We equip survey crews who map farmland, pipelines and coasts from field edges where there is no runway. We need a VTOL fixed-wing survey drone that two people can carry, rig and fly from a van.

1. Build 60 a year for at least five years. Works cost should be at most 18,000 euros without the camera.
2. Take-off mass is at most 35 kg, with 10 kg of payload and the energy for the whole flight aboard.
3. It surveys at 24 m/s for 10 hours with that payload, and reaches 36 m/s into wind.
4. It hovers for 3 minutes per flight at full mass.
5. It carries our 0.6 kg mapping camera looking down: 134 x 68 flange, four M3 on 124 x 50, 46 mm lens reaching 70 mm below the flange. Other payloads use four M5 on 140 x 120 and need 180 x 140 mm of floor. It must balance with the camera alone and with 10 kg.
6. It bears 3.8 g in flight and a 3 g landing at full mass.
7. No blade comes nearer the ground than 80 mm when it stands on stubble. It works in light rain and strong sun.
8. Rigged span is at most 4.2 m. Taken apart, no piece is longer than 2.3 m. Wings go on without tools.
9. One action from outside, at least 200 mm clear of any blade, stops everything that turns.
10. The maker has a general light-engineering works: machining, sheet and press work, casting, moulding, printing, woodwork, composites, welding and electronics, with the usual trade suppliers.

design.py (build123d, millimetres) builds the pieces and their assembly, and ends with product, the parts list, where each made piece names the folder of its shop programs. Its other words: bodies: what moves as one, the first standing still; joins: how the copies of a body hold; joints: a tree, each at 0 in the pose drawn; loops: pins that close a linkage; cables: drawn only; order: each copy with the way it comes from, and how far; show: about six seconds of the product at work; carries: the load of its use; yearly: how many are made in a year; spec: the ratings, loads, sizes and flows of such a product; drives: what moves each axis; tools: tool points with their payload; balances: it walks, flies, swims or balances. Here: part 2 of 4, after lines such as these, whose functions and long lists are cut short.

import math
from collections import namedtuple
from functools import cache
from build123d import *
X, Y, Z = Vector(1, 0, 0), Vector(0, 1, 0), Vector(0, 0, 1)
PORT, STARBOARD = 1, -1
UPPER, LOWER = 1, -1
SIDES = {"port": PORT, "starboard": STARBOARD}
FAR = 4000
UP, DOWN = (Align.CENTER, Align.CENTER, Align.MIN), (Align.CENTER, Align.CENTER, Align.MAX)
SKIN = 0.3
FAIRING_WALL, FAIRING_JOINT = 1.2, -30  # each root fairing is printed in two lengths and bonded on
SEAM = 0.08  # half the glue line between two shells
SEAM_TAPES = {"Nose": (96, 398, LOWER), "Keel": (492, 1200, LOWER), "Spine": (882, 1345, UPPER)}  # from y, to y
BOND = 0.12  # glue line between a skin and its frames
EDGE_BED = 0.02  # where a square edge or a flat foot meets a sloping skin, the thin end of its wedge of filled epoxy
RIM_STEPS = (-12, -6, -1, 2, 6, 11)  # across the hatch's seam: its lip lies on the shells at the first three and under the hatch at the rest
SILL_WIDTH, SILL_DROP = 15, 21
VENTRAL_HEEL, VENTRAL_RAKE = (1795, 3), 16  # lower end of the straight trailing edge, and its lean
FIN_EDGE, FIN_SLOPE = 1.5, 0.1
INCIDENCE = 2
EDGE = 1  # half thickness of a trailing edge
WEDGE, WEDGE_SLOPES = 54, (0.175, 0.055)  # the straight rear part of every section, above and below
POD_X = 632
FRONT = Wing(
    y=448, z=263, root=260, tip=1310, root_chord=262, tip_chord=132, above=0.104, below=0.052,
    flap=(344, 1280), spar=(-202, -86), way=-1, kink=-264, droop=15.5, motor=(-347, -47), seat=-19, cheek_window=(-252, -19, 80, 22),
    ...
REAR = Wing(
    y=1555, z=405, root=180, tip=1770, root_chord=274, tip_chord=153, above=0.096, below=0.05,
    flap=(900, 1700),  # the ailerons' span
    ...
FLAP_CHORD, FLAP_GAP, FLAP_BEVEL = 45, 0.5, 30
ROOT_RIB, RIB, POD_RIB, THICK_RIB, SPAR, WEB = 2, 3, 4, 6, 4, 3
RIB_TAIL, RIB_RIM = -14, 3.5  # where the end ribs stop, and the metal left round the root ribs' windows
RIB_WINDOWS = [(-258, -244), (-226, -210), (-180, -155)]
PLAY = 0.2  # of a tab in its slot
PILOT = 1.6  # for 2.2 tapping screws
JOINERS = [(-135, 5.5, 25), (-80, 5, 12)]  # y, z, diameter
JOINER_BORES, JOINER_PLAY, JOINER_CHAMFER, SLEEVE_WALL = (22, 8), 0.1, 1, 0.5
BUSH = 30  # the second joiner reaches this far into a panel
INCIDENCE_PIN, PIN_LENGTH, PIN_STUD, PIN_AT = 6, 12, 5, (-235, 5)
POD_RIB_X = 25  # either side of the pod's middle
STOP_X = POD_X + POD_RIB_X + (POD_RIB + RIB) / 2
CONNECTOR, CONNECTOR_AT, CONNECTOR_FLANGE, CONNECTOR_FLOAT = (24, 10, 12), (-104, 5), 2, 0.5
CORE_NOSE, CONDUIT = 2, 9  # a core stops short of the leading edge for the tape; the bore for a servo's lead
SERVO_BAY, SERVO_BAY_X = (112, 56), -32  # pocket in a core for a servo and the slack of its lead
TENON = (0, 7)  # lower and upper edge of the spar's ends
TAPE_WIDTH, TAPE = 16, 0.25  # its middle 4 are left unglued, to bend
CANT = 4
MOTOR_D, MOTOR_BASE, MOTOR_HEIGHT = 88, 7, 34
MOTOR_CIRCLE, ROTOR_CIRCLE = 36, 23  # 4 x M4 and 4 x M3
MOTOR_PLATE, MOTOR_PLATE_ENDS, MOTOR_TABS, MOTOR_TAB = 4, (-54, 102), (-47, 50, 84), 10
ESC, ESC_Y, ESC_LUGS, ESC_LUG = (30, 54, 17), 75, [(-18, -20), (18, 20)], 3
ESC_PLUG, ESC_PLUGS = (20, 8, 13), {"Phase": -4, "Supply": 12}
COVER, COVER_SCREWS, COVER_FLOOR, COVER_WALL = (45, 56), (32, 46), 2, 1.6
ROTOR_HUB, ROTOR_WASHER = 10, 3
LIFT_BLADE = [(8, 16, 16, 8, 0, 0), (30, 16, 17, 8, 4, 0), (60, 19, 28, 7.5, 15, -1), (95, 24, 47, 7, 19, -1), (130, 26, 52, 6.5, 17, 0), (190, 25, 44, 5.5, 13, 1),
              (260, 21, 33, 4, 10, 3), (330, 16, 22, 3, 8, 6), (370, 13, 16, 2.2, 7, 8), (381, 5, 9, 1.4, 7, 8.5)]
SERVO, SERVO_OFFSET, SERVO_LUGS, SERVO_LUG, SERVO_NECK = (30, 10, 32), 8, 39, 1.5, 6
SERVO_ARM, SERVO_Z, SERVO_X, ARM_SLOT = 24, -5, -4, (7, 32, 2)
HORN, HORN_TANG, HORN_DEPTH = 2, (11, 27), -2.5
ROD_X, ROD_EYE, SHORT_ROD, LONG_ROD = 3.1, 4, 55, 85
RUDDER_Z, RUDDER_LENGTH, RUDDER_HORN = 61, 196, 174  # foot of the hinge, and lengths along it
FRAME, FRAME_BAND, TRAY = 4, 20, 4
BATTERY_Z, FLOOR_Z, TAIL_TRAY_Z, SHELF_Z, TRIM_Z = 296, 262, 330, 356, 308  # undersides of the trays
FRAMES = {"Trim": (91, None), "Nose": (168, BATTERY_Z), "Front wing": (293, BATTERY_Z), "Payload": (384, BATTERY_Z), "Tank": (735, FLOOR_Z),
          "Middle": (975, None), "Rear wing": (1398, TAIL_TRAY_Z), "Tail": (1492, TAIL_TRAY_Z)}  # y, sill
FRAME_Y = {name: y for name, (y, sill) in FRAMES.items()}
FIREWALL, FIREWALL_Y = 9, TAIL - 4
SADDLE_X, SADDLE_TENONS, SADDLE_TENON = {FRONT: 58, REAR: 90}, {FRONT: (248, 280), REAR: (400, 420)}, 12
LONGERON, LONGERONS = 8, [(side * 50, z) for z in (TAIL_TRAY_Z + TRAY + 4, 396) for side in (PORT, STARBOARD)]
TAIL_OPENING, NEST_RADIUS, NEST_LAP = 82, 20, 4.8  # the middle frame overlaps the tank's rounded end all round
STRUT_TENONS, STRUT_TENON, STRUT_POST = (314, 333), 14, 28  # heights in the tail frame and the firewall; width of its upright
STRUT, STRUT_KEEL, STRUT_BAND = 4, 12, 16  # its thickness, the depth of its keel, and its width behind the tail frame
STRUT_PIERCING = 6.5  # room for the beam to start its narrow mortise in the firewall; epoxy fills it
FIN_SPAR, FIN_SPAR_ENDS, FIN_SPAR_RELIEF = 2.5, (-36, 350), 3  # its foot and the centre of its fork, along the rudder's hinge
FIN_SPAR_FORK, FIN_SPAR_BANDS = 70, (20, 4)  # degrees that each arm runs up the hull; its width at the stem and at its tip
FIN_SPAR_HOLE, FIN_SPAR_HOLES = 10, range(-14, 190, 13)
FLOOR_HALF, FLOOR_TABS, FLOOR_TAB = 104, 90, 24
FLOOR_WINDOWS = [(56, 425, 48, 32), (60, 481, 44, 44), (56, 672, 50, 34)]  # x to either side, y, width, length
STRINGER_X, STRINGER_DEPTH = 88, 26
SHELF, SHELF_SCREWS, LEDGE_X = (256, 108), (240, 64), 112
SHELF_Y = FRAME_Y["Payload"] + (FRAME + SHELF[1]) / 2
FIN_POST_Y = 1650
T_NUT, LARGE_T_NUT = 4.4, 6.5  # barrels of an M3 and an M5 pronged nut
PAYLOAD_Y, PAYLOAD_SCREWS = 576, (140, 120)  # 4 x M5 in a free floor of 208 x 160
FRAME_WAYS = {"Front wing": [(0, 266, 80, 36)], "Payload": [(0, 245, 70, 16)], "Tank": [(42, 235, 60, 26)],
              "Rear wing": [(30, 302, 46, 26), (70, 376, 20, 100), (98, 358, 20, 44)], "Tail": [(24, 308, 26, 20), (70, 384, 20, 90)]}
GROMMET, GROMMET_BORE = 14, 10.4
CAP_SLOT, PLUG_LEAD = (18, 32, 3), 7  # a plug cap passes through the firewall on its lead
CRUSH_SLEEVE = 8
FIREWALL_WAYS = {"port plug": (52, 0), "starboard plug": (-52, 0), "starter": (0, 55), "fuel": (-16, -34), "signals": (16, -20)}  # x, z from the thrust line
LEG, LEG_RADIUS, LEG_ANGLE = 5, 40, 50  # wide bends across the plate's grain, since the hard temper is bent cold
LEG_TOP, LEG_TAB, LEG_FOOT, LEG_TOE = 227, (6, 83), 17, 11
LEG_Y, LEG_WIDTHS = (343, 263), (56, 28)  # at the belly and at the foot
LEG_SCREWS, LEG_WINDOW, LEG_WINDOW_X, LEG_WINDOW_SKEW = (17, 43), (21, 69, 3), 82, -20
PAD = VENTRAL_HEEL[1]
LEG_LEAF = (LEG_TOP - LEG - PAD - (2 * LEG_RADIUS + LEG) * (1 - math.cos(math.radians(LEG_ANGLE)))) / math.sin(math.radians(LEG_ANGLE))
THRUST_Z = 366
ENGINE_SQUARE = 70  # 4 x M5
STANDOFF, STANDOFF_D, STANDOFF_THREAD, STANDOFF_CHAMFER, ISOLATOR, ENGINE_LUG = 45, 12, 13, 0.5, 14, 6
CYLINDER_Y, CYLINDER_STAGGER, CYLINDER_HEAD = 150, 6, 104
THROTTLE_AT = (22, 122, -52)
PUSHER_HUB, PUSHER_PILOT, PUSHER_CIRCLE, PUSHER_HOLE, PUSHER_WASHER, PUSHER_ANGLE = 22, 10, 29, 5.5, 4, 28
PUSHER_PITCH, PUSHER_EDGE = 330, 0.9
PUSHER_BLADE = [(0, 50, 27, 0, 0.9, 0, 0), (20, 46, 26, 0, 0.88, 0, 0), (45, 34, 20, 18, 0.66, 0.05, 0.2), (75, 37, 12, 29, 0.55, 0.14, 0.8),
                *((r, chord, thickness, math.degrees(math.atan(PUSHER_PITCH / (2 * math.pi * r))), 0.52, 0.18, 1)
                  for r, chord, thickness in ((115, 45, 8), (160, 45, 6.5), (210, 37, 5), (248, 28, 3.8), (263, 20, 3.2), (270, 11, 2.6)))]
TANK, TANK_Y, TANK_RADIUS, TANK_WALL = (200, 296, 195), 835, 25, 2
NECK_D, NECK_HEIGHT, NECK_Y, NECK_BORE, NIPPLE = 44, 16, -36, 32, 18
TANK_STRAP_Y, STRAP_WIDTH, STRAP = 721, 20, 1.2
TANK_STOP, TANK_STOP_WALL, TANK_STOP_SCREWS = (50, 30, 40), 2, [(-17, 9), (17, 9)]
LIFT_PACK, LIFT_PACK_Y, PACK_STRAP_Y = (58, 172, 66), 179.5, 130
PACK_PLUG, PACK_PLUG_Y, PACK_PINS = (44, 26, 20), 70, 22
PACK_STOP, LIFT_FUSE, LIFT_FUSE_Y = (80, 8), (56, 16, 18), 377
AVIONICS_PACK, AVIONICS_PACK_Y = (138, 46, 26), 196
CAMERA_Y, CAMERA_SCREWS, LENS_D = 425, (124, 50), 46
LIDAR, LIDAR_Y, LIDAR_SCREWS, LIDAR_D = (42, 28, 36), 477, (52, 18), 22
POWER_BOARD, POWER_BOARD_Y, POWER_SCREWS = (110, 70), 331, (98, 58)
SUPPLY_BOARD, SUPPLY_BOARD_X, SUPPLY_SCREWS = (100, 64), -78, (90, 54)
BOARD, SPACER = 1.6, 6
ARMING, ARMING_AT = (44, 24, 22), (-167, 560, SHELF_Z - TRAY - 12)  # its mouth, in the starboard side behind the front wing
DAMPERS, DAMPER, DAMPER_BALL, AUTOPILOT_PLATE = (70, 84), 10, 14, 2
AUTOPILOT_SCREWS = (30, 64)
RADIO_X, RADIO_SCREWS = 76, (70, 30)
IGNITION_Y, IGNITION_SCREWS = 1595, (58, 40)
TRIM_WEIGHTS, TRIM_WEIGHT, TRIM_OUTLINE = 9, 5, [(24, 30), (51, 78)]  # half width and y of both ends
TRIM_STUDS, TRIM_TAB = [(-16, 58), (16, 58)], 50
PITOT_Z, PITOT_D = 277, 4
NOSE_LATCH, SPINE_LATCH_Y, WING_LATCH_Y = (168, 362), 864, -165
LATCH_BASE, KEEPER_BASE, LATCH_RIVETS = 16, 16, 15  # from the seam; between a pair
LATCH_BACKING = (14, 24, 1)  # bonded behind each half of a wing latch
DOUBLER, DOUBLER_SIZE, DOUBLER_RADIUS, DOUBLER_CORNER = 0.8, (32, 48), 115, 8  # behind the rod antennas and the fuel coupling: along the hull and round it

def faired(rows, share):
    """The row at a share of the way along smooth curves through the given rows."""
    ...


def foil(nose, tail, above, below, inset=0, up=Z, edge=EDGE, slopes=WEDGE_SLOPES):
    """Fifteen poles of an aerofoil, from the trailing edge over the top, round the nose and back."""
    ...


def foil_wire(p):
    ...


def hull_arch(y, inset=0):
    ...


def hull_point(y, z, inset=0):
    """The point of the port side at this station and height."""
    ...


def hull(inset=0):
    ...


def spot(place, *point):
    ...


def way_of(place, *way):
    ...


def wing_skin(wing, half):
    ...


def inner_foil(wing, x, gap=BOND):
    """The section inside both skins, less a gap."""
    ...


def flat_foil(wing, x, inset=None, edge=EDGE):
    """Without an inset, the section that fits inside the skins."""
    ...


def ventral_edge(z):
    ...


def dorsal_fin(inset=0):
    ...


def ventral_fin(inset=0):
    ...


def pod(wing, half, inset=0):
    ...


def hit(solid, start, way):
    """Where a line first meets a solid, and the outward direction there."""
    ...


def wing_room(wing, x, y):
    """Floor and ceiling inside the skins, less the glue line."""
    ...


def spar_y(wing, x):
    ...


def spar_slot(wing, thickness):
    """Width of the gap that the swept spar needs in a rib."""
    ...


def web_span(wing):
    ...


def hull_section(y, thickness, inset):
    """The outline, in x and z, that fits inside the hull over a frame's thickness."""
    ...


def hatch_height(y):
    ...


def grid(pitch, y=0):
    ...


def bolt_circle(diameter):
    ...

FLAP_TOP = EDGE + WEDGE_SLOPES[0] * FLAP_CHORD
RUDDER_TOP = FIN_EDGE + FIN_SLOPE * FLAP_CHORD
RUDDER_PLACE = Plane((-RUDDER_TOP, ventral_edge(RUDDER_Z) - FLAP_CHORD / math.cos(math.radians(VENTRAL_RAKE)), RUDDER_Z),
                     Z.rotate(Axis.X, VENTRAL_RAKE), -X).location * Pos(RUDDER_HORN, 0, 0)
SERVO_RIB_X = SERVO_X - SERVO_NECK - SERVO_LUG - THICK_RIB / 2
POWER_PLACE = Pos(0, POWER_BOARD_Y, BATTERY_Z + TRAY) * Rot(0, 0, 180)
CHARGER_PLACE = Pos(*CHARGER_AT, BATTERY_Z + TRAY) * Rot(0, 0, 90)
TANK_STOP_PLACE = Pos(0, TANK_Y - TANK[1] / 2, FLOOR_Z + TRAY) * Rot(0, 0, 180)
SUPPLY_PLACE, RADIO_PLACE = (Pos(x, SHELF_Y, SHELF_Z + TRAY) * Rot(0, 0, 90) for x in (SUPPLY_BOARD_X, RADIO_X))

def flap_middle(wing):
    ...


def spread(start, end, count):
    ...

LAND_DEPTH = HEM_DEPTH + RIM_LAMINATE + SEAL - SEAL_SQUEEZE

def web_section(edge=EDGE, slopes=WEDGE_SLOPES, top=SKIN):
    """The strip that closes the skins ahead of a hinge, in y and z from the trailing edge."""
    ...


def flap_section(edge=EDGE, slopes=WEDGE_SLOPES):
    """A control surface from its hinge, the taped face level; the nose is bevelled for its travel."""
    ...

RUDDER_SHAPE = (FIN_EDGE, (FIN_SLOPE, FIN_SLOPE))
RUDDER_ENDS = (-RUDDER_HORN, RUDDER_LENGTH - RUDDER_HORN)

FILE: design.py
HORN_SLOT = (HORN_TANG[1] - HORN_TANG[0] + 2.4, HORN + PLAY)


def flap_ends(wing):
    return tuple(x - flap_middle(wing) for x in wing.flap)


def web_ends(wing):
    return tuple(x - sum(web_span(wing)) / 2 for x in web_span(wing))


def strip(section, ends):
    with BuildPart() as length:
        with BuildSketch(Plane.YZ.offset(ends[0])):
            Polygon(*section, align=None)
        extrude(amount=ends[1] - ends[0])
    return length.part


def make_rear_web(wing):
    return strip(web_section(top=wing_skin(wing, UPPER)), web_ends(wing))


TRAILING_SECTION = [(-s, way * (EDGE + slope * s - wing_skin(REAR, way) - BOND))
                    for way, slope, pair in ((1, WEDGE_SLOPES[0], (3, -RIB_TAIL)), (-1, WEDGE_SLOPES[1], (-RIB_TAIL, 3))) for s in pair]
TRAILING_ENDS = (-192, 192)


def make_trailing_strip():
    """Closes the rear wing's torsion box between root and pod."""
    return strip(TRAILING_SECTION, TRAILING_ENDS)


def make_rudder_post():
    return strip(web_section(*RUDDER_SHAPE), RUDDER_ENDS)


def control_surface(section, ends):
    with BuildPart() as surface:
        add(strip(section, ends))
        with BuildSketch(Plane.XY.offset(HORN_DEPTH)):
            with Locations((0, sum(HORN_TANG) / 2)):
                SlotOverall(*HORN_SLOT, rotation=90)
        extrude(amount=-20, mode=Mode.SUBTRACT)
    return surface.part


def make_flap(wing):
    return control_surface(flap_section(), flap_ends(wing))


def make_rudder():
    return control_surface(flap_section(*RUDDER_SHAPE), RUDDER_ENDS)


def make_hinge_tape(ends):
    with BuildPart() as tape:
        with BuildSketch():
            with Locations((sum(ends) / 2, 0)):
                Rectangle(ends[1] - ends[0], TAPE_WIDTH)
        extrude(amount=TAPE)
    return tape.part


def make_horn():
    pin = (0, SERVO_Z - SERVO_ARM)
    with BuildPart() as horn:
        with BuildSketch(Plane.YZ):
            tang = [(y, HORN_DEPTH - PLAY - WEDGE_SLOPES[0] * y) for y in (HORN_TANG[0] - 0.5, HORN_TANG[1] - 2)]
            Polygon(*tang, (tang[1][0], -13), (3, pin[1] - 3.5), (-3.5, pin[1] + 3), (tang[0][0], -13), align=None)
            with Locations(pin):
                Circle(5)
                Circle(1.6, mode=Mode.SUBTRACT)
        extrude(amount=HORN / 2, both=True)
    return horn.part


def rib_ways(joiners=JOINERS):
    """Holes for the joiners' sleeves, and the window for the connector or its leads."""
    with BuildSketch() as ways:
        for y, z, d in joiners:
            with Locations((y, z)):
                Circle((d + PLAY) / 2 + SLEEVE_WALL)
        with Locations(CONNECTOR_AT):
            RectangleRounded(CONNECTOR[0] + PLAY, CONNECTOR[1] + PLAY, 2)
    return ways.sketch


def root_ways(wing, pin_hole):
    """The same for the two ribs that meet at a root, with their windows and the incidence pin's hole."""
    with BuildSketch() as ways:
        add(rib_ways())
        with Locations(PIN_AT):
            Circle(pin_hole / 2)
        for fore, aft in (window for window in RIB_WINDOWS if window[0] > 10 - wing.root_chord):
            floors, ceilings = zip(*(wing_room(wing, wing.root, y) for y in (fore, aft)))
            with Locations(((fore + aft) / 2, (max(floors) + min(ceilings)) / 2)):
                RectangleRounded(aft - fore, min(ceilings) - max(floors) - 2 * (RIB_RIM + FAIRING_WALL), 4)
    return ways.sketch


def between(fore, aft):
    return Face.make_rect(aft - fore, 400).translate(((fore + aft) / 2, 0, 0))


def end_rib(wing, x, thickness, ways=None):
    with BuildPart() as rib:
        with BuildSketch(Plane.YZ):
            add(Face(foil_wire(flat_foil(wing, x + thickness / 2))))
            add(between(-FAR, RIB_TAIL), mode=Mode.INTERSECT)
            with Locations((spar_y(wing, x), sum(TENON) / 2)):
                Rectangle(spar_slot(wing, thickness), TENON[1] - TENON[0] + PLAY, mode=Mode.SUBTRACT)
            if ways:
                add(ways, mode=Mode.SUBTRACT)
        extrude(amount=thickness / 2, both=True)
    return rib.part


def make_root_rib(wing):
    return end_rib(wing, wing.root + 2 * SEAM + ROOT_RIB / 2, ROOT_RIB, root_ways(wing, INCIDENCE_PIN))


def make_tip_rib(wing):
    return end_rib(wing, wing.tip - 2 * SEAM - RIB / 2, RIB)


def make_stub_rib(wing):
    with BuildPart() as rib:
        with BuildSketch(Plane.YZ):
            add(Face(foil_wire(flat_foil(wing, wing.root, FAIRING_WALL + BOND, FIN_EDGE))))
            add(between(-FAR, RIB_TAIL), mode=Mode.INTERSECT)
            add(root_ways(wing, PIN_STUD + PLAY / 2), mode=Mode.SUBTRACT)
        extrude(amount=ROOT_RIB / 2, both=True)
    return rib.part


WEB_FACE = -FLAP_CHORD - 2 * FLAP_GAP - WEB


def bay(wing, x, thickness):
    """A rib's outline between the spar and the rear web."""
    with BuildSketch() as outline:
        add(Face(foil_wire(flat_foil(wing, x + thickness / 2))))
        add(between(spar_y(wing, x) + spar_slot(wing, thickness) / 2, WEB_FACE), mode=Mode.INTERSECT)
    return outline.sketch


def make_stop_rib(wing):
    """Doubles the outer pod rib, and stops the main joiner endways."""
    with BuildPart() as rib:
        with BuildSketch(Plane.YZ):
            add(bay(wing, STOP_X, RIB))
            with Locations(CONNECTOR_AT):
                Circle(5, mode=Mode.SUBTRACT)
        extrude(amount=RIB / 2, both=True)
    return rib.part


def core_spans(wing):
    """The foam between the ribs, ahead of the spar and behind it."""
    root, tip = wing.root + 2 * SEAM + ROOT_RIB + SEAM, wing.tip - 2 * SEAM - RIB - SEAM
    inner, outer = POD_X - POD_RIB_X - POD_RIB / 2 - SEAM, STOP_X - RIB / 2 + SEAM
    noses = {"inner nose": (root, inner), "outer nose": (outer, tip)} if wing is FRONT else {"nose": (root, tip)}
    return {"inner": (root, inner), "outer": (outer + RIB, tip), **noses}


def tape_spans(wing):
    return {name: ends for name, ends in core_spans(wing).items() if "nose" in name}


@cache
def make_core(wing, name, side):
    """Rigid foam that holds both skins against buckling, with bores for the sleeves and leads."""
    if side == STARBOARD:
        return mirror(make_core(wing, name, PORT), Plane.YZ)
    ends, way, sections = core_spans(wing)[name], -1 if "nose" in name else 1, []
    for x in ends:
        root, tip = (inner_foil(wing, end) for end in (wing.root, wing.tip))
        poles = [a + (b - a) * ((x - wing.root) / (wing.tip - wing.root)) + Y * CORE_NOSE * (k in (6, 7, 8)) for k, (a, b) in enumerate(zip(root, tip))]
        sections.append(Face(foil_wire(poles)))
    far = -400 if way < 0 else (RIB_TAIL if (wing, name) == (REAR, "inner") else WEB_FACE) - SEAM
    with BuildPart() as core:
        loft(sections, ruled=True)
        with BuildSketch():
            Polygon(*[*((x, spar_y(wing, x) + way * spar_slot(wing, 0) / 2) for x in ends), (ends[1], far), (ends[0], far)][::way], align=None)
        extrude(amount=50, both=True, mode=Mode.INTERSECT)
        if name == "inner":
            with BuildSketch(Plane.YZ):
                offset(rib_ways(JOINERS[:1]).faces().sort_by(Axis.X)[-1], CONNECTOR_FLANGE)
                add(rib_ways(JOINERS[:1]))
            extrude(amount=POD_X, mode=Mode.SUBTRACT)
            with BuildSketch(Plane.YZ):
                add(rib_ways(JOINERS[1:]))
            extrude(amount=wing.root + BUSH + 2, mode=Mode.SUBTRACT)
            with Locations((wing.root + LATCH_BASE + 3, WING_LATCH_Y, -8)):
                Box(LATCH_BACKING[0] + 2, LATCH_BACKING[1] + 3, 20, align=DOWN, mode=Mode.SUBTRACT)
        elif name == "outer":
            with BuildSketch(Plane.YZ):
                with Locations(CONNECTOR_AT):
                    Circle(CONDUIT / 2)
            extrude(amount=flap_middle(wing), mode=Mode.SUBTRACT)
            with Locations((flap_middle(wing) + SERVO_BAY_X, SERVO_OFFSET - SHORT_ROD - FLAP_CHORD, FLAP_TOP + 0.5)):
                Box(*SERVO_BAY, 40, align=DOWN, mode=Mode.SUBTRACT)
        elif ends[0] < POD_X:
            with BuildSketch(Plane.YZ):
                with Locations(PIN_AT):
                    Circle(INCIDENCE_PIN / 2 + 1)
            extrude(amount=wing.root + PIN_LENGTH + 2, mode=Mode.SUBTRACT)
    return core.part


FIN_RIB_PLACE = RUDDER_PLACE * Pos(50 - RUDDER_HORN, 0, -RUDDER_TOP)
FIN_SPAR_Y = FLAP_CHORD + WEB_FACE - STRUT_POST - FIN_SPAR / 2  # from the rudder's hinge
FIN_SPAR_PLACE = RUDDER_PLACE * Plane((-RUDDER_HORN, FIN_SPAR_Y, -RUDDER_TOP), -Z, -Y).location


def make_fin_rib():
    """Braces the ventral fin's skins above the rear foot."""
    stations = spread(FIN_SPAR_Y - FIN_SPAR / 2 - PLAY, -66, 4)
    halves = [min(hit(ventral_fin(SKIN), spot(FIN_RIB_PLACE, way * THICK_RIB / 2, y, -100), -X)[0].X for way in (-1, 1)) - BOND for y in stations]
    sides = [[(y, way * half) for y, half in zip(stations, halves)] for way in (1, -1)]
    with BuildPart() as rib:
        with BuildSketch(Plane.YZ):
            Polygon(*sides[0], *sides[1][::-1], align=None)
        extrude(amount=THICK_RIB / 2, both=True)
    return rib.part


def make_fin_spar():
    """Takes the rear foot's side load. Its stem fills the ventral fin from skin to skin ahead of the tail strut's upright, and its fork lies in the hull."""
    foot, head = FIN_SPAR_ENDS

    def reach(body, height, way):
        starts, out = [spot(FIN_SPAR_PLACE, 0, height, face * FIN_SPAR / 2) for face in (-1, 1)], way_of(FIN_SPAR_PLACE, *way)
        return min((hit(body(SKIN), start + out * 200, -out)[0] - start).length for start in starts) - BOND

    half = min(reach(ventral_fin, height, X) for height in spread(foot, RUDDER_LENGTH, 12))
    ways = [-Y.rotate(Axis.Z, angle) for angle in spread(0, FIN_SPAR_FORK, 12)]
    rim = [Y * head + way * reach(hull, head, way) for way in ways]
    fork = [point - way * band for point, way, band in zip(rim, ways, spread(*FIN_SPAR_BANDS, 12))]
    with BuildPart() as spar:
        with BuildSketch():
            with BuildLine():
                Spline(*rim)
                Line(rim[-1], fork[-1])
                Spline(*fork[:0:-1])
                Polyline(fork[1], Y * fork[1].Y, rim[0])
            make_face()
            mirror(about=Plane.YZ)
            with Locations((0, foot)):
                Rectangle(2 * half, rim[2].Y - foot, align=(Align.CENTER, Align.MIN))
            with Locations([(side * (half + FIN_SPAR_RELIEF), rim[1].Y - FIN_SPAR_RELIEF) for side in SIDES.values()]):
                SlotCenterToCenter(2 * FIN_SPAR_RELIEF, 2 * FIN_SPAR_RELIEF, rotation=90, mode=Mode.SUBTRACT)
            with Locations([(0, height) for height in FIN_SPAR_HOLES]):
                Circle(FIN_SPAR_HOLE / 2, mode=Mode.SUBTRACT)
        extrude(amount=FIN_SPAR / 2, both=True)
    return spar.part


def make_throttle_rib():
    """Tenoned into the firewall, with the 30 x 10 pocket of a thin-wing servo."""
    with BuildPart() as rib:
        with BuildSketch(Plane.YZ):
            with Locations((-THROTTLE_AT[1], SERVO_Z)):
                Rectangle(73, 22, align=(Align.MIN, Align.CENTER))
                Rectangle(FIREWALL, 10, align=(Align.MAX, Align.CENTER))
            with Locations((SERVO_OFFSET - LONG_ROD, SERVO_Z)):
                Rectangle(SERVO[0] + PLAY, SERVO[1] + PLAY, mode=Mode.SUBTRACT)
                with GridLocations(SERVO_LUGS, 0, 2, 1):
                    Circle(PILOT / 2, mode=Mode.SUBTRACT)
        extrude(amount=THICK_RIB / 2, both=True)
    return rib.part


def make_pod_rib(wing, outboard):
    """One cheek of the pod's beam: from the main joiner out to the motor plate, whose tabs it takes."""
    x, (motor_y, plate_z) = POD_X + outboard * POD_RIB_X, wing.motor
    end, tilt = motor_y + wing.way * 60, math.tan(math.radians(CANT))
    plate_z -= outboard * POD_RIB_X * tilt
    fore, aft = (end, -98) if wing is FRONT else (-150, end)
    stations = [fore + (aft - fore) * k / 24 for k in range(25)]
    far_face = x + outboard * POD_RIB / 2
    lower, upper = ([(y, hit(pod(wing, half, wing_skin(wing, half) + BOND), (far_face, y, 200 * half), Z * -half)[0].Z) for y in stations] for half in (LOWER, UPPER))
    with BuildPart() as rib:
        with BuildSketch(Plane.YZ):
            with BuildLine():
                Spline(*lower)
                Line(lower[-1], upper[-1])
                Spline(*upper[::-1])
                Line(upper[0], lower[0])
            make_face()
            add(Face(foil_wire(flat_foil(wing, x + POD_RIB / 2))))
            spar, slot = spar_y(wing, x), spar_slot(wing, POD_RIB)
            add(between(-FAR, WEB_FACE) if wing is FRONT else between(spar + slot / 2, FAR), mode=Mode.INTERSECT)
            with Locations((spar, wing_room(wing, x, spar)[0] - PLAY / 2)):
                Rectangle(slot, 60, align=(Align.CENTER, Align.MIN), mode=Mode.SUBTRACT)
            add(rib_ways(JOINERS[:1]), mode=Mode.SUBTRACT)
            with Locations(wing.cheek_window[:2]):
                SlotOverall(*wing.cheek_window[2:], mode=Mode.SUBTRACT)
            with Locations((motor_y, plate_z + 1)):
                RectangleRounded(79, 60, 2, align=(Align.CENTER, Align.MAX), mode=Mode.SUBTRACT)
            with Locations([(motor_y - wing.way * y, plate_z + MOTOR_PLATE / 2) for y in MOTOR_TABS]):
                Rectangle(MOTOR_TAB + PLAY, MOTOR_PLATE + POD_RIB * tilt + PLAY / 2, mode=Mode.SUBTRACT)
        extrude(amount=POD_RIB / 2, both=True)
    return rib.part


POD_GAP = 2 * POD_RIB_X - POD_RIB
ESC_SCREWS = [(-x, ESC_Y + y) for x, y in ESC_LUGS]


def make_motor_plate():
    """The motor and its controller hang under it, in the rotor's inflow."""
    with BuildPart() as plate:
        with BuildSketch():
            with Locations((0, sum(MOTOR_PLATE_ENDS) / 2)):
                RectangleRounded(POD_GAP - 0.5, MOTOR_PLATE_ENDS[1] - MOTOR_PLATE_ENDS[0], 1.5)
            with Locations([(0, y) for y in MOTOR_TABS]):
                Rectangle(POD_GAP + 2 * POD_RIB - 1, MOTOR_TAB)
            Circle(11, mode=Mode.SUBTRACT)
            with Locations(bolt_circle(MOTOR_CIRCLE)):
                Circle(2.25, mode=Mode.SUBTRACT)
            with GridLocations(0, 62, 1, 2):
                RectangleRounded(28, 22, 6, mode=Mode.SUBTRACT)
            with Locations((0, ESC_Y)):
                RectangleRounded(ESC[0] - 6, ESC[1] - 12, 6, mode=Mode.SUBTRACT)
            with Locations(ESC_SCREWS):
                Circle(1.5, mode=Mode.SUBTRACT)
        extrude(amount=MOTOR_PLATE)
    return plate.part


def make_cover_seat():
    with BuildPart() as seat:
        with BuildSketch():
            Rectangle(POD_GAP, COVER[1] + 2)
            RectangleRounded(39, 35, 3, mode=Mode.SUBTRACT)
            with Locations(grid(COVER_SCREWS)):
                Circle(PILOT / 2, mode=Mode.SUBTRACT)
        extrude(amount=-THICK_RIB)
    return seat.part


def tube(outside, inside, length):
    with BuildPart() as piece:
        with BuildSketch(Plane.YZ):
            Circle(outside / 2)
            Circle(inside / 2, mode=Mode.SUBTRACT)
        extrude(amount=length / 2, both=True)
    return piece.part


def make_sleeve(bore, length):
    return tube(bore + 2 * SLEEVE_WALL, bore, length)


def socket_length(wing):
    """The main joiner's sleeve in a panel, from the root's face to the stop rib."""
    return STOP_X - RIB / 2 - wing.root - 2 * SEAM


def make_latch_backing():
    with BuildPart() as plate:
        with BuildSketch():
            RectangleRounded(*LATCH_BACKING[:2], 3)
            with GridLocations(0, LATCH_RIVETS, 1, 2):
                Circle(1.1, mode=Mode.SUBTRACT)
        extrude(amount=LATCH_BACKING[2])
    return plate.part


# ======== Fuselage structure

def make_doubler(hole):
    """Rolled to the hull and bonded inside it, it spreads a bulkhead fitting's load over the thin shell."""
    with BuildPart() as doubler:
        with BuildSketch(Plane.YZ):
            with Locations((0, -DOUBLER_RADIUS)):
                Circle(DOUBLER_RADIUS)
                Circle(DOUBLER_RADIUS - DOUBLER, mode=Mode.SUBTRACT)
        extrude(amount=DOUBLER_SIZE[0], both=True)
        with BuildSketch():
            RectangleRounded(*DOUBLER_SIZE, DOUBLER_CORNER)
            Circle(hole / 2, mode=Mode.SUBTRACT)
        extrude(amount=10, both=True, mode=Mode.INTERSECT)
    return doubler.part


def frame_opening(name):
    """Over the sill; in the middle frame a nest for the tank's end, with windows round it."""
    y, sill = FRAMES[name]
    with BuildSketch() as opening:
        add(hull_section(y, FRAME, FRAME_BAND if sill else FRAME_BAND - 6))
        if sill:
            with Locations((0, sill)):
                Rectangle(TAIL_OPENING if y > FRAME_Y["Middle"] else 400, 400, align=(Align.CENTER, Align.MIN), mode=Mode.INTERSECT)
        else:
            with Locations((0, FLOOR_Z + TRAY + TANK[2] / 2)):
                Rectangle(TANK[0] + 14, TANK[2] + 24, mode=Mode.SUBTRACT)
                with GridLocations(TANK[0], TANK[2], 2, 2):
                    Circle(24, mode=Mode.SUBTRACT)
                RectangleRounded(TANK[0] - 2 * NEST_LAP, TANK[2] - 2 * NEST_LAP, NEST_RADIUS)
    return opening.sketch


def mortises(name):
    """What is tenoned through a frame or the firewall: x, z, width, height."""
    floor = [(side * FLOOR_TABS / 2, FLOOR_Z + TRAY / 2, FLOOR_TAB, TRAY) for side in SIDES.values()]
    front, rear = ([(side * SADDLE_X[wing], z, THICK_RIB, SADDLE_TENON) for side in SIDES.values() for z in SADDLE_TENONS[wing]] for wing in (FRONT, REAR))
    longerons = [(x, z, LONGERON, LONGERON) for x, z in LONGERONS]
    fore, aft = ([(0, z, STRUT + PLAY, STRUT_TENON)] for z in STRUT_TENONS)
    tenons = {"Trim": [(0, TRIM_Z + THICK_RIB / 2, TRIM_TAB, THICK_RIB)], "Front wing": front, "Payload": front + floor, "Middle": floor,
              "Rear wing": rear + longerons, "Tail": rear + longerons + fore, "Firewall": longerons + aft}
    return [Face.make_rect(width + PLAY, height + PLAY).translate((x, z)) for x, z, width, height in tenons.get(name, [])]


def make_frame(name):
    """A ring with a sill for its tray. Under the hatch it is open, and ends below the lip."""
    y = FRAME_Y[name]
    rim = hull_point(y, hatch_height(y))
    with BuildPart() as frame:
        with BuildSketch(Plane.XZ):
            add(hull_section(y, FRAME, -FRAME / 2 if name == "Trim" else 0))
            if name == "Tank":  # the hatch's lip runs over it
                with Locations([(side * rim.X, rim.Z) for side in SIDES.values()]):
                    Circle(4 - RIM_STEPS[0], mode=Mode.SUBTRACT)
                add(hull_section(y, FRAME, LAND_DEPTH + 1))
            elif y < FRAME_Y["Tank"]:
                with Locations((0, rim.Z + RIM_STEPS[0] - 2)):
                    Rectangle(400, 400, align=(Align.CENTER, Align.MIN), mode=Mode.SUBTRACT)
            for cut in mortises(name) + ([] if name == "Trim" else [frame_opening(name)]):
                add(cut, mode=Mode.SUBTRACT)
            for fore, aft, half in SEAM_TAPES.values():
                if fore < y < aft:
                    with Locations((0, hull_arch(y)[3 + 3 * half].Z)):
                        Rectangle(200, 4, mode=Mode.SUBTRACT)  # a flat clears the seam's tape
            if y <= FRAME_Y["Nose"]:
                with Locations((0, PITOT_Z)):
                    Circle((PITOT_D + PLAY) / 2 if name == "Nose" else 6, mode=Mode.SUBTRACT)
            for x, z, width, height in FRAME_WAYS.get(name, []):
                with Locations([(side * x, z) for side in SIDES.values()]):
                    SlotOverall(max(width, height), min(width, height), rotation=90 * (height > width), mode=Mode.SUBTRACT)
        extrude(amount=FRAME / 2, both=True)
    return frame.part


def bevelled(blank, place):
    """In the steep nose a bonded edge is bevelled to lie on the shells."""
    with BuildPart() as piece:
        add(blank)
        add(hull(SKIN + BOND).moved(place.inverse()), mode=Mode.INTERSECT)
        split(bisect_by=Plane.YZ)
        mirror(about=Plane.YZ)
    return piece.part


def make_trim_frame():
    return bevelled(make_frame("Trim"), Pos(0, FRAME_Y["Trim"], 0))

def make_firewall():
    with BuildPart() as firewall:
        with BuildSketch(Plane.XZ):
            add(hull_section(FIREWALL_Y - FIREWALL / 2, FIREWALL, 0))
            with Locations(grid((ENGINE_SQUARE, ENGINE_SQUARE), THRUST_Z)):
                Circle((CRUSH_SLEEVE + PLAY) / 2, mode=Mode.SUBTRACT)
            for name, (x, z) in FIREWALL_WAYS.items():
                with Locations((x, THRUST_Z + z)):
                    if name.endswith("plug"):
                        RectangleRounded(*CAP_SLOT, mode=Mode.SUBTRACT)
                    else:
                        Circle(GROMMET / 2, mode=Mode.SUBTRACT)
            add(mortises("Firewall"), mode=Mode.SUBTRACT)
            with Locations((0, STRUT_TENONS[1])):
                Circle(STRUT_PIERCING / 2, mode=Mode.SUBTRACT)
            with Locations((THROTTLE_AT[0] + SERVO_RIB_X, THRUST_Z + THROTTLE_AT[2])):
                Rectangle(THICK_RIB + 2 * PLAY, 10 + PLAY, mode=Mode.SUBTRACT)
        extrude(amount=FIREWALL)
    return firewall.part


def make_lead_bung():
    """Two of these shut a plug cap's slot round its lead."""
    with BuildPart() as bung:
        with BuildSketch():
            RectangleRounded(*CAP_SLOT)
            Circle((PLUG_LEAD + PLAY) / 2, mode=Mode.SUBTRACT)
            split(bisect_by=Plane.XZ)
        extrude(amount=-PAD)
    return bung.part


LONGERON_ENDS = (0, FIREWALL_Y - FRAME_Y["Rear wing"] + FRAME / 2)


def make_longeron():
    """Four tie the firewall to both frames of the rear wing."""
    return strip([grid((LONGERON, LONGERON))[k] for k in (0, 1, 3, 2)], LONGERON_ENDS)


def wing_bay(wing):
    fore, aft = ("Front wing", "Payload") if wing is FRONT else ("Rear wing", "Tail")
    return FRAME_Y[fore] + FRAME / 2, FRAME_Y[aft] - FRAME / 2


def make_saddle(wing):
    """Ties both sleeves to the frames before and behind them, by two tenons in each."""
    fore, aft = wing_bay(wing)
    low, high = (LEG_TOP + THICK_RIB, BATTERY_Z - 2) if wing is FRONT else (wing.z - 16, wing.z + 31)
    with BuildPart() as saddle:
        with BuildSketch(Plane.YZ):
            with Locations((fore, low)):
                Rectangle(aft - fore, high - low, align=Align.MIN)
            with Locations([((fore + aft) / 2, z) for z in SADDLE_TENONS[wing]]):
                Rectangle(aft - fore + 2 * FRAME, SADDLE_TENON)
            with Locations(Pos(wing.y, wing.z) * Rot(0, 0, -INCIDENCE)):
                add(rib_ways(), mode=Mode.SUBTRACT)
        extrude(amount=THICK_RIB / 2, both=True)
    return saddle.part


def make_leg_plate():
    """Ties the two legs, so that their bending moments cancel; its ends bear under the saddles."""
    fore, aft = wing_bay(FRONT)
    with BuildPart() as plate:
        with BuildSketch() as outline:
            with Locations([(side * SADDLE_X[FRONT], (fore + aft) / 2) for side in SIDES.values()]):
                Rectangle(THICK_RIB, aft - fore)
            with Locations((0, LEG_Y[0])):
                Rectangle(2 * SADDLE_X[FRONT], 46)
            fillet(outline.vertices().filter_by_position(Axis.Y, fore + 1, aft - 1), 4)
            with Locations([(side * x, LEG_Y[0]) for side in SIDES.values() for x in LEG_SCREWS]):
                Circle(2.75, mode=Mode.SUBTRACT)
        extrude(amount=THICK_RIB)
    return plate.part


PACK_STOP_Y = LIFT_PACK_Y + (LIFT_PACK[1] + PACK_STOP[1]) / 2 + 0.5
PITOT_HOSE_Y = 283


def nuts_under(*units):
    return [tuple(spot(place, *point))[:2] for place, points in units for point in points]


BATTERY_NUTS = nuts_under((POWER_PLACE, grid(POWER_SCREWS)), (CHARGER_PLACE, grid(RADIO_SCREWS)[::3]))


def make_battery_tray():
    """Carries the packs against the trim frame, and behind them the power electrics."""
    fore, shoulder, aft = (FRAME_Y[name] + FRAME / 2 for name in ("Trim", "Front wing", "Payload"))
    with BuildPart() as tray:
        with BuildSketch():
            half = [(LIFT_PACK[0] - 4, fore), (LIFT_PACK[0] + 4, fore + 22), (LIFT_PACK[0] + 4, shoulder), (FLOOR_HALF, shoulder), (FLOOR_HALF, aft)]
            Polygon(*half, *((-x, y) for x, y in half[::-1]), align=None)
            with Locations([(side * (LIFT_PACK[0] + 5), y) for side in SIDES.values() for y in (PACK_STRAP_Y, AVIONICS_PACK_Y)]):
                Rectangle(10, STRAP_WIDTH + 2, mode=Mode.SUBTRACT)
            for x, y, width, length in ((26, 130, 36, 54), (26, 218, 36, 76), (30, LEG_Y[0] - 8, 42, 32)):  # the last pair lets a key reach the leg screws
                with Locations([(side * x, y) for side in SIDES.values()]):
                    RectangleRounded(width, length, 7, mode=Mode.SUBTRACT)
            with Locations((0, PITOT_HOSE_Y)):
                Circle(4, mode=Mode.SUBTRACT)
            with Locations(BATTERY_NUTS):
                Circle(T_NUT / 2, mode=Mode.SUBTRACT)
        extrude(amount=TRAY)
    return tray.part


def trim_shelf_blank():
    frame = FRAME_Y["Trim"] - FRAME / 2
    edge = [(hull_point(y, TRIM_Z + THICK_RIB).X + PLAY, y) for y in spread(TRIM_OUTLINE[0][1], frame, 6)]
    with BuildPart() as shelf:
        with BuildSketch():
            with BuildLine():
                Spline(*edge)
                Polyline(edge[-1], (TRIM_TAB / 2, frame), (TRIM_TAB / 2, frame + FRAME), (0, frame + FRAME), (0, edge[0][1]), edge[0])
            make_face()
            mirror(about=Plane.YZ)
            with Locations(TRIM_STUDS):
                Circle(LARGE_T_NUT / 2, mode=Mode.SUBTRACT)
        extrude(amount=THICK_RIB, dir=Z)
    return shelf.part


def make_trim_shelf():
    """Tenoned into the trim frame and bonded to both shells."""
    return bevelled(trim_shelf_blank(), Pos(0, 0, TRIM_Z))


def make_trim_weight():
    with BuildPart() as weight:
        with BuildSketch() as outline:
            Polygon(*TRIM_OUTLINE, *((-x, y) for x, y in TRIM_OUTLINE[::-1]), align=None)
            fillet(outline.vertices(), 3)
            with Locations(TRIM_STUDS):
                Circle(2.75, mode=Mode.SUBTRACT)
        extrude(amount=TRIM_WEIGHT)
    return weight.part


def make_pack_stop():
    with BuildPart() as stop:
        with BuildSketch():
            RectangleRounded(*PACK_STOP, 2)
        extrude(amount=THICK_RIB)
    return stop.part


FLOOR_NUTS = grid(CAMERA_SCREWS, CAMERA_Y) + grid(LIDAR_SCREWS, LIDAR_Y)[::3] + nuts_under((TANK_STOP_PLACE, TANK_STOP_SCREWS))
TRAY_NUTS = grid(IGNITION_SCREWS, IGNITION_Y)[::3]
SHELF_NUTS = grid(DAMPERS, SHELF_Y) + nuts_under((SUPPLY_PLACE, grid(SUPPLY_SCREWS)), (RADIO_PLACE, grid(RADIO_SCREWS)[::3]))


def make_stringer():
    """Under the payload bay's floor, from frame to frame."""
    fore, aft = FRAME_Y["Payload"] + FRAME / 2, FRAME_Y["Tank"] - FRAME / 2
    with BuildPart() as stringer:
        with BuildSketch(Plane.YZ):
            with Locations((fore, 0)):
                Rectangle(aft - fore, STRINGER_DEPTH, align=(Align.MIN, Align.MAX))
            with Locations((TANK_STRAP_Y - STRAP_WIDTH / 2 - 1, 0)):
                Rectangle(2 * STRAP_WIDTH, 2 * STRAP, align=(Align.MIN, Align.MAX), mode=Mode.SUBTRACT)
        extrude(amount=TRAY / 2, both=True)
    return stringer.part


def make_shelf():
    """Holds the autopilot, supply board and radio right under the hatch."""
    with BuildPart() as shelf:
        with BuildSketch():
            with Locations((0, SHELF_Y)):
                RectangleRounded(SHELF[0], SHELF[1] - 2, 6)
                RectangleRounded(76, 66, 10, mode=Mode.SUBTRACT)
            for x, length in ((SUPPLY_BOARD_X, 74), (RADIO_X, 54)):
                with Locations((x, SHELF_Y)):
                    RectangleRounded(56, length, 10, mode=Mode.SUBTRACT)
            with Locations(SHELF_NUTS):
                Circle(T_NUT / 2, mode=Mode.SUBTRACT)
            with Locations(grid(SHELF_SCREWS, SHELF_Y)):
                Circle(1.8, mode=Mode.SUBTRACT)
        extrude(amount=TRAY)
    return shelf.part


def make_ledge():
    """Bonded to the payload frame and along the shell; the shelf is screwed onto a pair, and one backs the arming socket."""
    fore, aft = SHELF_Y - SHELF[1] / 2, SHELF_Y + SHELF[1] / 2
    edge = [(hull_point(y, SHELF_Z - TRAY / 2, SKIN + BOND).X, y) for y in spread(fore, ARMING_AT[1] + ARMING[0] / 2 + 8, 10)]
    with BuildPart() as ledge:
        with BuildSketch():
            Polygon(*edge, (edge[-1][0] - 18, edge[-1][1]), (LEDGE_X, aft), (LEDGE_X, fore), align=None)
            with Locations(grid(SHELF_SCREWS, SHELF_Y)[1::2]):
                Circle(T_NUT / 2, mode=Mode.SUBTRACT)
            with Locations((LEDGE_X + 26, SHELF_Y + 30)):
                SlotOverall(90, 18, rotation=90, mode=Mode.SUBTRACT)
        extrude(amount=TRAY / 2, both=True)
    return ledge.part


SILL_ENDS = [Vector(0, y, hatch_height(y) - SILL_DROP) for y in (FRAME_Y["Payload"] + FRAME / 2, FRAME_Y["Tank"] - FRAME / 2)]
SILL_PLACE = Plane(SILL_ENDS[0], X, X.cross(SILL_ENDS[1] - SILL_ENDS[0])).location


def make_sill():
    """The longeron under the rim of the payload bay, from frame to frame, bedded on the shell in filled epoxy."""
    run = SILL_ENDS[1] - SILL_ENDS[0]
    corner = TRAY / 2 * run.Z / run.Y
    edge = [(min(hit(hull(SKIN), spot(SILL_PLACE, 400, y, way * TRAY / 2), -X)[0].X for way in (-1, 1)) - EDGE_BED, y) for y in spread(corner, run.length - corner, 10)]
    inner = [(x - SILL_WIDTH, y) for x, y in edge[::-1]]
    with BuildPart() as sill:
        with BuildSketch():
            with BuildLine():
                Spline(*edge)
                Line(edge[-1], inner[0])
                Spline(*inner)
                Line(inner[-1], edge[0])
            make_face()
        extrude(amount=TRAY / 2, both=True)
    return sill.part


def make_floor():
    """Under the payload bay and the tank."""
    fore, aft = FRAME_Y["Payload"] + FRAME / 2, FRAME_Y["Middle"] - FRAME / 2
    with BuildPart() as floor:
        with BuildSketch():
            with Locations((0, (fore + aft) / 2)):
                Rectangle(2 * FLOOR_HALF, aft - fore)
                with GridLocations(FLOOR_TABS, 0, 2, 1):
                    Rectangle(FLOOR_TAB, aft - fore + 2 * FRAME)
            with Locations([(side * (TANK[0] / 2 + 5), TANK_STRAP_Y) for side in SIDES.values()]):
                Rectangle(10, STRAP_WIDTH + 2, mode=Mode.SUBTRACT)
            with Locations((0, TANK_Y - 5)):
                with GridLocations(94, 90, 2, 3):
                    RectangleRounded(82, 80, 14, mode=Mode.SUBTRACT)
            for x, y, width, length in FLOOR_WINDOWS:
                with Locations([(side * x, y) for side in SIDES.values()]):
                    RectangleRounded(width, length, 8, mode=Mode.SUBTRACT)
            with Locations((0, PAYLOAD_Y)):
                RectangleRounded(110, 90, 20, mode=Mode.SUBTRACT)
            with Locations((0, CAMERA_Y)):
                Circle(LENS_D / 2 + 2, mode=Mode.SUBTRACT)
            with Locations((0, LIDAR_Y)):
                Circle(LIDAR_D / 2 + 1, mode=Mode.SUBTRACT)
            with Locations(grid(PAYLOAD_SCREWS, PAYLOAD_Y)):
                Circle(LARGE_T_NUT / 2, mode=Mode.SUBTRACT)
            with Locations(FLOOR_NUTS):
                Circle(T_NUT / 2, mode=Mode.SUBTRACT)
        extrude(amount=TRAY)
    return floor.part


def make_tail_tray():
    """Ties the lower longerons to the tail strut, and holds the ignition under the tail deck."""
    fore = FRAME_Y["Tail"] + FRAME / 2
    with BuildPart() as tray:
        with BuildSketch():
            with Locations((0, fore)):
                Rectangle(2 * LONGERONS[0][0] + LONGERON, FIN_POST_Y + 14 - fore, align=(Align.CENTER, Align.MIN))
            for y, length in ((fore + 38, 60), (IGNITION_Y, 24)):
                with Locations([(side * 26, y) for side in SIDES.values()]):
                    RectangleRounded(34, length, 8, mode=Mode.SUBTRACT)
            with Locations((0, FIN_POST_Y)):
                Rectangle(10 + PLAY, THICK_RIB + PLAY, mode=Mode.SUBTRACT)
            with Locations(TRAY_NUTS):
                Circle(T_NUT / 2, mode=Mode.SUBTRACT)
        extrude(amount=TRAY)
    return tray.part


def make_fin_post():
    """The dorsal fin's spar; its foot plugs into the tail tray."""
    seat = TAIL_TRAY_Z + TRAY
    edge = [(min(hit(dorsal_fin(SKIN), (100, FIN_POST_Y + way * THICK_RIB / 2, z), -X)[0].X for way in (-1, 1)) - BOND, z) for z in range(440, 640, 15)]
    half = [(5, TAIL_TRAY_Z), (5, seat), (12, seat), (edge[0][0], 420), *edge]
    with BuildPart() as post:
        with BuildSketch(Plane.XZ):
            Polygon(*half, *((-x, z) for x, z in half[::-1]), align=None)
        extrude(amount=THICK_RIB / 2, both=True)
    return post.part


def make_tail_strut():
    """A triangle inside the ventral fin. Its upright stands on the rear foot along the rudder post; its keel is tenoned into tail frame and firewall."""
    frame, wall, sole = FRAME_Y["Tail"] + FRAME / 2, FIREWALL_Y - FIREWALL, PAD + SKIN + BOND
    head, keel, step = STRUT_TENONS[1] + STRUT_TENON / 2, TAIL_TRAY_Z - STRUT_KEEL, FIN_POST_Y + 16

    def upright(z, ahead=0):
        return ventral_edge(z) + (WEB_FACE - ahead) / math.cos(math.radians(VENTRAL_RAKE)), z

    with BuildSketch() as window:
        Polygon(upright(20, STRUT_POST), upright(keel, STRUT_POST), (frame + STRUT_BAND, keel), (frame + STRUT_BAND, 250), align=None)
        fillet(window.vertices(), 6)
        spar_foot = spot(FIN_SPAR_PLACE, 0, FIN_SPAR_ENDS[0], -FIN_SPAR / 2)
        with Locations((spar_foot.Y, spar_foot.Z)):
            Rectangle(STRUT, 40, rotation=VENTRAL_RAKE, align=(Align.MAX, Align.MIN))  # the fin spar stands in this slot
    with BuildPart() as strut:
        with BuildSketch(Plane.YZ):
            Polygon((1700, sole), upright(sole), upright(254), (1686, 299), (wall, 303), (wall, head), (step, head), (step, TAIL_TRAY_Z), (frame, TAIL_TRAY_Z), (frame, 250), align=None)
            for y, z, length in ((frame, STRUT_TENONS[0], FRAME), (wall, STRUT_TENONS[1], FIREWALL)):
                with Locations((y, z)):
                    Rectangle(2 * length, STRUT_TENON)
            add(window.sketch, mode=Mode.SUBTRACT)
        extrude(amount=STRUT / 2, both=True)
    return strut.part


def leg_stations():
    """The leg's upper face at the start and end of each bend; x runs down the leg."""
    knee = Pos(LEG_TAB[1], LEG_Y[0], LEG_TOP)
    leaf = knee * Pos(0, 0, -LEG - LEG_RADIUS) * Rot(0, LEG_ANGLE, 0) * Pos(0, 0, LEG + LEG_RADIUS)
    ankle = leaf * Pos(LEG_LEAF, LEG_Y[1] - LEG_Y[0], 0)
    return knee, leaf, ankle, ankle * Pos(0, 0, LEG_RADIUS) * Rot(0, -LEG_ANGLE, 0) * Pos(0, 0, -LEG_RADIUS)


def foot_outline():
    with BuildSketch() as foot:
        Rectangle(LEG_FOOT, LEG_WIDTHS[1], align=(Align.MIN, Align.CENTER))
        fillet(foot.vertices().group_by(Axis.X)[-1], LEG_TOE)
    return foot.sketch


def make_leg(side):
    knee, leaf, ankle, foot = leg_stations()
    rake, (wide, narrow) = LEG_Y[1] - LEG_Y[0], LEG_WIDTHS
    with BuildPart() as leg:
        with BuildSketch(knee):
            Rectangle(LEG_TAB[1] - LEG_TAB[0], wide, align=(Align.MAX, Align.CENTER))
            with Locations([(x - LEG_TAB[1], 0) for x in LEG_SCREWS]):
                Circle(2.5, mode=Mode.SUBTRACT)
        with BuildSketch(leaf):
            Polygon((0, -wide / 2), (LEG_LEAF, rake - narrow / 2), (LEG_LEAF, rake + narrow / 2), (0, wide / 2), align=None)
        with BuildSketch(foot):
            add(foot_outline())
        extrude(amount=-LEG)
        for start, width, centre, way in ((knee, wide, -LEG - LEG_RADIUS, Y), (ankle, narrow, LEG_RADIUS, -Y)):
            with BuildSketch(start * Plane.YZ.location):
                Rectangle(width, LEG, align=(Align.CENTER, Align.MAX))
            revolve(axis=Axis(spot(start, 0, 0, centre), way), revolution_arc=LEG_ANGLE)
        if side == STARBOARD:
            mirror(about=Plane.YZ, mode=Mode.REPLACE)
    return leg.part


def make_foot_pad():
    with BuildPart() as pad:
        extrude(foot_outline(), amount=-PAD)
    return pad.part


def make_tail_pad():
    with BuildPart() as pad:
        with BuildSketch():
            SlotOverall(70, 12, rotation=90)
        extrude(amount=PAD)
    return pad.part


def tank_body(inset=0):
    with BuildPart() as body:
        with Locations((0, 0, TANK[2] / 2)):
            Box(*(size - 2 * inset for size in TANK))
        fillet(body.edges(), TANK_RADIUS - inset)
        with Locations((0, NECK_Y, TANK[2] - TANK_RADIUS)):
            Cylinder(NECK_D / 2 - inset, TANK_RADIUS + NECK_HEIGHT - inset, align=UP)
        fillet(body.edges().filter_by(lambda edge: edge.is_closed and edge.length > 1).sort_by(Axis.Z)[0], 4 + inset)
    return body.part


def make_tank():
    """Holds 10.6 litres: 10 of petrol, and room for it to warm."""
    with BuildPart() as tank:
        add(tank_body())
        add(tank_body(TANK_WALL), mode=Mode.SUBTRACT)
        with Locations((0, NECK_Y, TANK[2] + NECK_HEIGHT)):
            Hole(NECK_BORE / 2, 2 * TANK_WALL)
    return tank.part


def make_tank_stop():
    """An angle on the floor, which keeps the tank in its nest."""
    length, foot, height = TANK_STOP
    with BuildPart() as stop:
        add(strip([(0, 0), (foot, 0), (foot, TANK_STOP_WALL), (TANK_STOP_WALL, TANK_STOP_WALL), (TANK_STOP_WALL, height), (0, height)], (-length / 2, length / 2)))
        with Locations(TANK_STOP_SCREWS):
            Hole(1.7)
    return stop.part


# ======== Turned pieces, plates and boards

def make_standoff():
    with BuildPart() as standoff:
        Cylinder(STANDOFF_D / 2, STANDOFF, align=UP)
        chamfer(standoff.edges().filter_by(GeomType.CIRCLE), STANDOFF_CHAMFER)
        Hole(2.1)
        with Locations((0, 0, 0), (0, 0, STANDOFF)):
            Cylinder(2.5, 2 * STANDOFF_THREAD, mode=Mode.SUBTRACT)
    return standoff.part


def washer_plate(circle, hole, bore, thickness):
    with BuildPart() as plate:
        with BuildSketch():
            Circle(circle / 2 + 1.5 * hole)
            Circle(bore / 2, mode=Mode.SUBTRACT)
            with Locations(bolt_circle(circle)):
                Circle(hole / 2, mode=Mode.SUBTRACT)
        extrude(amount=thickness)
    return plate.part


def make_rotor_washer():
    return washer_plate(ROTOR_CIRCLE, 3.4, 6, ROTOR_WASHER)


def make_pusher_washer():
    return washer_plate(PUSHER_CIRCLE, PUSHER_HOLE, PUSHER_PILOT + 0.3, PUSHER_WASHER)


def make_autopilot_plate():
    with BuildPart() as plate:
        with BuildSketch():
            RectangleRounded(DAMPERS[0] + 14, DAMPERS[1] + 14, 7)
            RectangleRounded(56, 44, 8, mode=Mode.SUBTRACT)
            with Locations(grid(DAMPERS) + grid(AUTOPILOT_SCREWS)):
                Circle(1.7, mode=Mode.SUBTRACT)
        extrude(amount=AUTOPILOT_PLATE)
    return plate.part


def circuit_board(size, screws):
    with BuildPart() as board:
        with BuildSketch():
            Rectangle(*size)
            with Locations(grid(screws)):
                Circle(1.6, mode=Mode.SUBTRACT)
        extrude(amount=BOARD)
    return board.part


def make_power_board():
    return circuit_board(POWER_BOARD, POWER_SCREWS)


def make_supply_board():
    return circuit_board(SUPPLY_BOARD, SUPPLY_SCREWS)


def pusher_section(radius, chord, thickness, angle, full, ahead, foiled):
    """An oval at the hub; further out a cambered back and a nearly flat face run together in a thin trailing edge."""
    crest, rim, foiled = ahead * chord, [], min(max(foiled, 0), 1)
    level = -0.22 * foiled * thickness
    for way, up in ((1, 1), (-1, 1), (-1, -1), (1, -1)):
        y, z, thin = way * chord / 2, up * thickness / 2, foiled * (way * radius < 0)
        rise = full * abs(z - level)
        rise, run = rise + thin * (min(rise, PUSHER_EDGE) - rise), full + thin * (0.4 - full)
        poles = [Vector(radius, *p).rotate(Axis.X, angle) for p in ((y, level), (y, level + up * rise), (crest + run * (y - crest), z), (crest, z))]
        rim.append(Edge.make_bezier(*(pole - Z * level * 0.4 for pole in poles[::way * up])))
    return Wire(rim)


@cache
def pusher_blades():
    other = [(-r, chord, thickness, -angle, full, -ahead, foiled) for r, chord, thickness, angle, full, ahead, foiled in PUSHER_BLADE[:0:-1]]
    return Solid.make_loft([pusher_section(*faired(other + PUSHER_BLADE, k / 40)) for k in range(41)])


def make_pusher():
    """Two blades carved from one plank; it pushes toward +z."""
    with BuildPart() as pusher:
        add(pusher_blades())
        Box(FAR, FAR, PUSHER_HUB, mode=Mode.INTERSECT)
        Hole(PUSHER_PILOT / 2)
        with Locations(bolt_circle(PUSHER_CIRCLE)):
            Hole(PUSHER_HOLE / 2)
    return pusher.part


# ======== Bought units

def make_joiner(k, reach):
    with BuildPart() as joiner:
        add(tube(JOINERS[k][2] - JOINER_PLAY, JOINER_BORES[k], 2 * (reach - PLAY)))
        chamfer(joiner.edges().filter_by(GeomType.CIRCLE).group_by(SortBy.RADIUS)[-1], JOINER_CHAMFER)
    return joiner.part


def make_incidence_pin():
    with BuildPart() as pin:
        Cylinder((INCIDENCE_PIN - JOINER_PLAY) / 2, PIN_LENGTH, align=UP)
        chamfer(pin.edges().sort_by(Axis.Z)[-1], 1.5)
        Cylinder(PIN_STUD / 2, 8, align=DOWN)
    return pin.part


def make_plug(size, pitch, pin):
    """The body stands on its socket's face, with two contacts below."""
    with BuildPart() as plug:
        with BuildSketch():
            RectangleRounded(*size[:2], 3)
        extrude(amount=size[2])
        chamfer(plug.edges().group_by(Axis.Z)[-1], 1)
        with GridLocations(pitch, 0, 2, 1):
            Cylinder(pin / 2, 1.5 * pin, align=DOWN)
    return plug.part


def make_arming_socket():
    with BuildPart() as socket:
        with BuildSketch():
            RectangleRounded(*ARMING[:2], 3)
        extrude(amount=-ARMING[2])
        with GridLocations(PACK_PINS, 0, 2, 1):
            Hole(5, 16)
    return socket.part


def make_lift_pack():
    with BuildPart() as pack:
        add(case(LIFT_PACK))
        with Locations((0, PACK_PLUG_Y, LIFT_PACK[2])):
            with GridLocations(PACK_PINS, 0, 2, 1):
                Hole(5, 16)
    return pack.part


def make_motor_stator():
    with BuildPart() as stator:
        Cylinder(MOTOR_D / 2 - 3, MOTOR_BASE, align=DOWN)
        Cylinder(12, MOTOR_HEIGHT - 6.1, align=DOWN)
        with BuildSketch(Plane.XY.offset(-MOTOR_BASE)):
            Circle(28)
            with PolarLocations(32, 24):
                Rectangle(13, 5)
        extrude(amount=-19)
        Hole(6)
        with Locations(bolt_circle(MOTOR_CIRCLE)):
            Hole(2, 9)
    return stator.part


def make_motor_bell():
    with BuildPart() as bell:
        with Locations((0, 0, -MOTOR_HEIGHT)):
            Cylinder(MOTOR_D / 2, MOTOR_HEIGHT - MOTOR_BASE - 1, align=UP)
        chamfer(bell.edges().sort_by(Axis.Z)[0], 2.5)
        Cylinder(MOTOR_D / 2 - 4.5, MOTOR_HEIGHT - 6, align=DOWN, mode=Mode.SUBTRACT)
        with PolarLocations(28, 6):
            Hole(8)
        with Locations((0, 0, -2)):
            Cylinder(5.97, MOTOR_HEIGHT - 2, align=DOWN)
            Cylinder(4.95, MOTOR_HEIGHT + 2, align=DOWN)
        with Locations(bolt_circle(ROTOR_CIRCLE)):
            Hole(1.5)
    return bell.part


def make_lift_rotor(hand):
    """30 x 10 inch; hand 1 turns anticlockwise seen from above."""
    sections = []
    for radius, lead, trail, thickness, angle, rise in (faired(LIFT_BLADE, k / 24) for k in range(25)):
        ahead, middle = Y.rotate(Axis.X, angle), Vector(radius, 0, rise - thickness / 5)
        sections.append(foil_wire(foil(middle + ahead * lead, middle - ahead * trail, 0.7 * thickness, 0.3 * thickness, edge=0.3)))
    blade = Solid.make_loft(sections)
    with BuildPart() as rotor:
        Cylinder(21, ROTOR_HUB)
        add([blade, blade.rotate(Axis.Z, 180)])
        Hole(5)
        with Locations(bolt_circle(ROTOR_CIRCLE)):
            Hole(1.6)
        if hand < 0:
            mirror(about=Plane.XZ, mode=Mode.REPLACE)
    return rotor.part


def make_controller():
    with BuildPart() as controller:
        Box(*ESC, align=UP)
        with Locations((0, 0, ESC[2])):
            with GridLocations(4.5, 0, 6, 1):
                Box(2.5, ESC[1], 6, mode=Mode.SUBTRACT)
        with BuildSketch():
            with Locations(ESC_LUGS):
                RectangleRounded(8, 13, 3)
                Circle(1.7, mode=Mode.SUBTRACT)
        extrude(amount=ESC_LUG)
        with Locations([(x, y) for x in (-6, 6) for y in ESC_PLUGS.values()]):
            Cylinder(2, 7, align=UP, mode=Mode.SUBTRACT)
    return controller.part


def make_servo():
    """The shaft stands at the origin, along z."""
    with BuildPart() as servo:
        with BuildSketch():
            with Locations((SERVO_OFFSET, 0)):
                RectangleRounded(*SERVO[:2], 1)
        extrude(amount=-SERVO[2])
        with BuildSketch(Plane.XY.offset(-SERVO_NECK)):
            with Locations((SERVO_OFFSET, 0)):
                RectangleRounded(SERVO_LUGS + 6, SERVO[1], 2)
                with GridLocations(SERVO_LUGS, 0, 2, 1):
                    Circle(1.2, mode=Mode.SUBTRACT)
        extrude(amount=-SERVO_LUG)
        Hole(2.5, 6)
    return servo.part


def lever(shaft):
    with BuildPart() as arm:
        with BuildSketch(Plane.XY.offset(2)):
            SlotCenterPoint((SERVO_ARM / 2, 0), (SERVO_ARM, 0), 7)
            with Locations((SERVO_ARM, 0)):
                Circle(1.5, mode=Mode.SUBTRACT)
        extrude(amount=HORN / 2 - SERVO_X - 2)
        with Locations((0, 0, 2)):
            Cylinder(3.5, 1.9, align=DOWN)
            Cylinder(2.47, shaft + 2, align=DOWN)
    return arm.part


def make_servo_arm():
    return lever(5.9)


def make_throttle_lever():
    return lever(32)


def make_pushrod(length):
    with BuildPart() as rod:
        with BuildSketch(Plane.YZ):
            with Locations((0, 0), (-length, 0)):
                Circle(4)
                Circle(1.55, mode=Mode.SUBTRACT)
        extrude(amount=ROD_EYE / 2, both=True)
        with Locations(Plane.XZ.offset(length / 2)):
            Cylinder(1.5, length - 7)
        with Locations(Plane.XZ.offset(10), Plane.XZ.offset(length - 10)):
            Cylinder(1.9, 14)
    return rod.part


def root_connector(pins):
    """Two power contacts and five signal contacts, led in by their chamfers; the mating face is z = 0, and a flange lies behind the rib."""
    # the socket's sprung contacts, which float in their bores, are not drawn
    room = 0 if pins else CONNECTOR_FLOAT
    with BuildPart() as connector:
        with BuildSketch():
            RectangleRounded(*CONNECTOR[:2], 2)
        extrude(amount=-CONNECTOR[2])
        with BuildSketch(Plane.XY.offset(-ROOT_RIB - 2 * SEAM)):
            RectangleRounded(*(size + 2 * CONNECTOR_FLANGE for size in CONNECTOR[:2]), 2 + CONNECTOR_FLANGE)
        extrude(amount=-CONNECTOR_FLANGE)
        with BuildSketch():
            with GridLocations(15, 0, 2, 1):
                Circle(1.8 + room)
            Rectangle(6 + 2 * room, 4 + 2 * room)
        extrude(amount=7 if pins else -8, mode=Mode.ADD if pins else Mode.SUBTRACT)
        if pins:
            chamfer(connector.edges().group_by(Axis.Z)[-1], 0.8)
    return connector.part


def make_root_plug():
    return root_connector(True)


def make_root_socket():
    return root_connector(False)


def cylinder_y(side):
    return CYLINDER_Y - side * CYLINDER_STAGGER
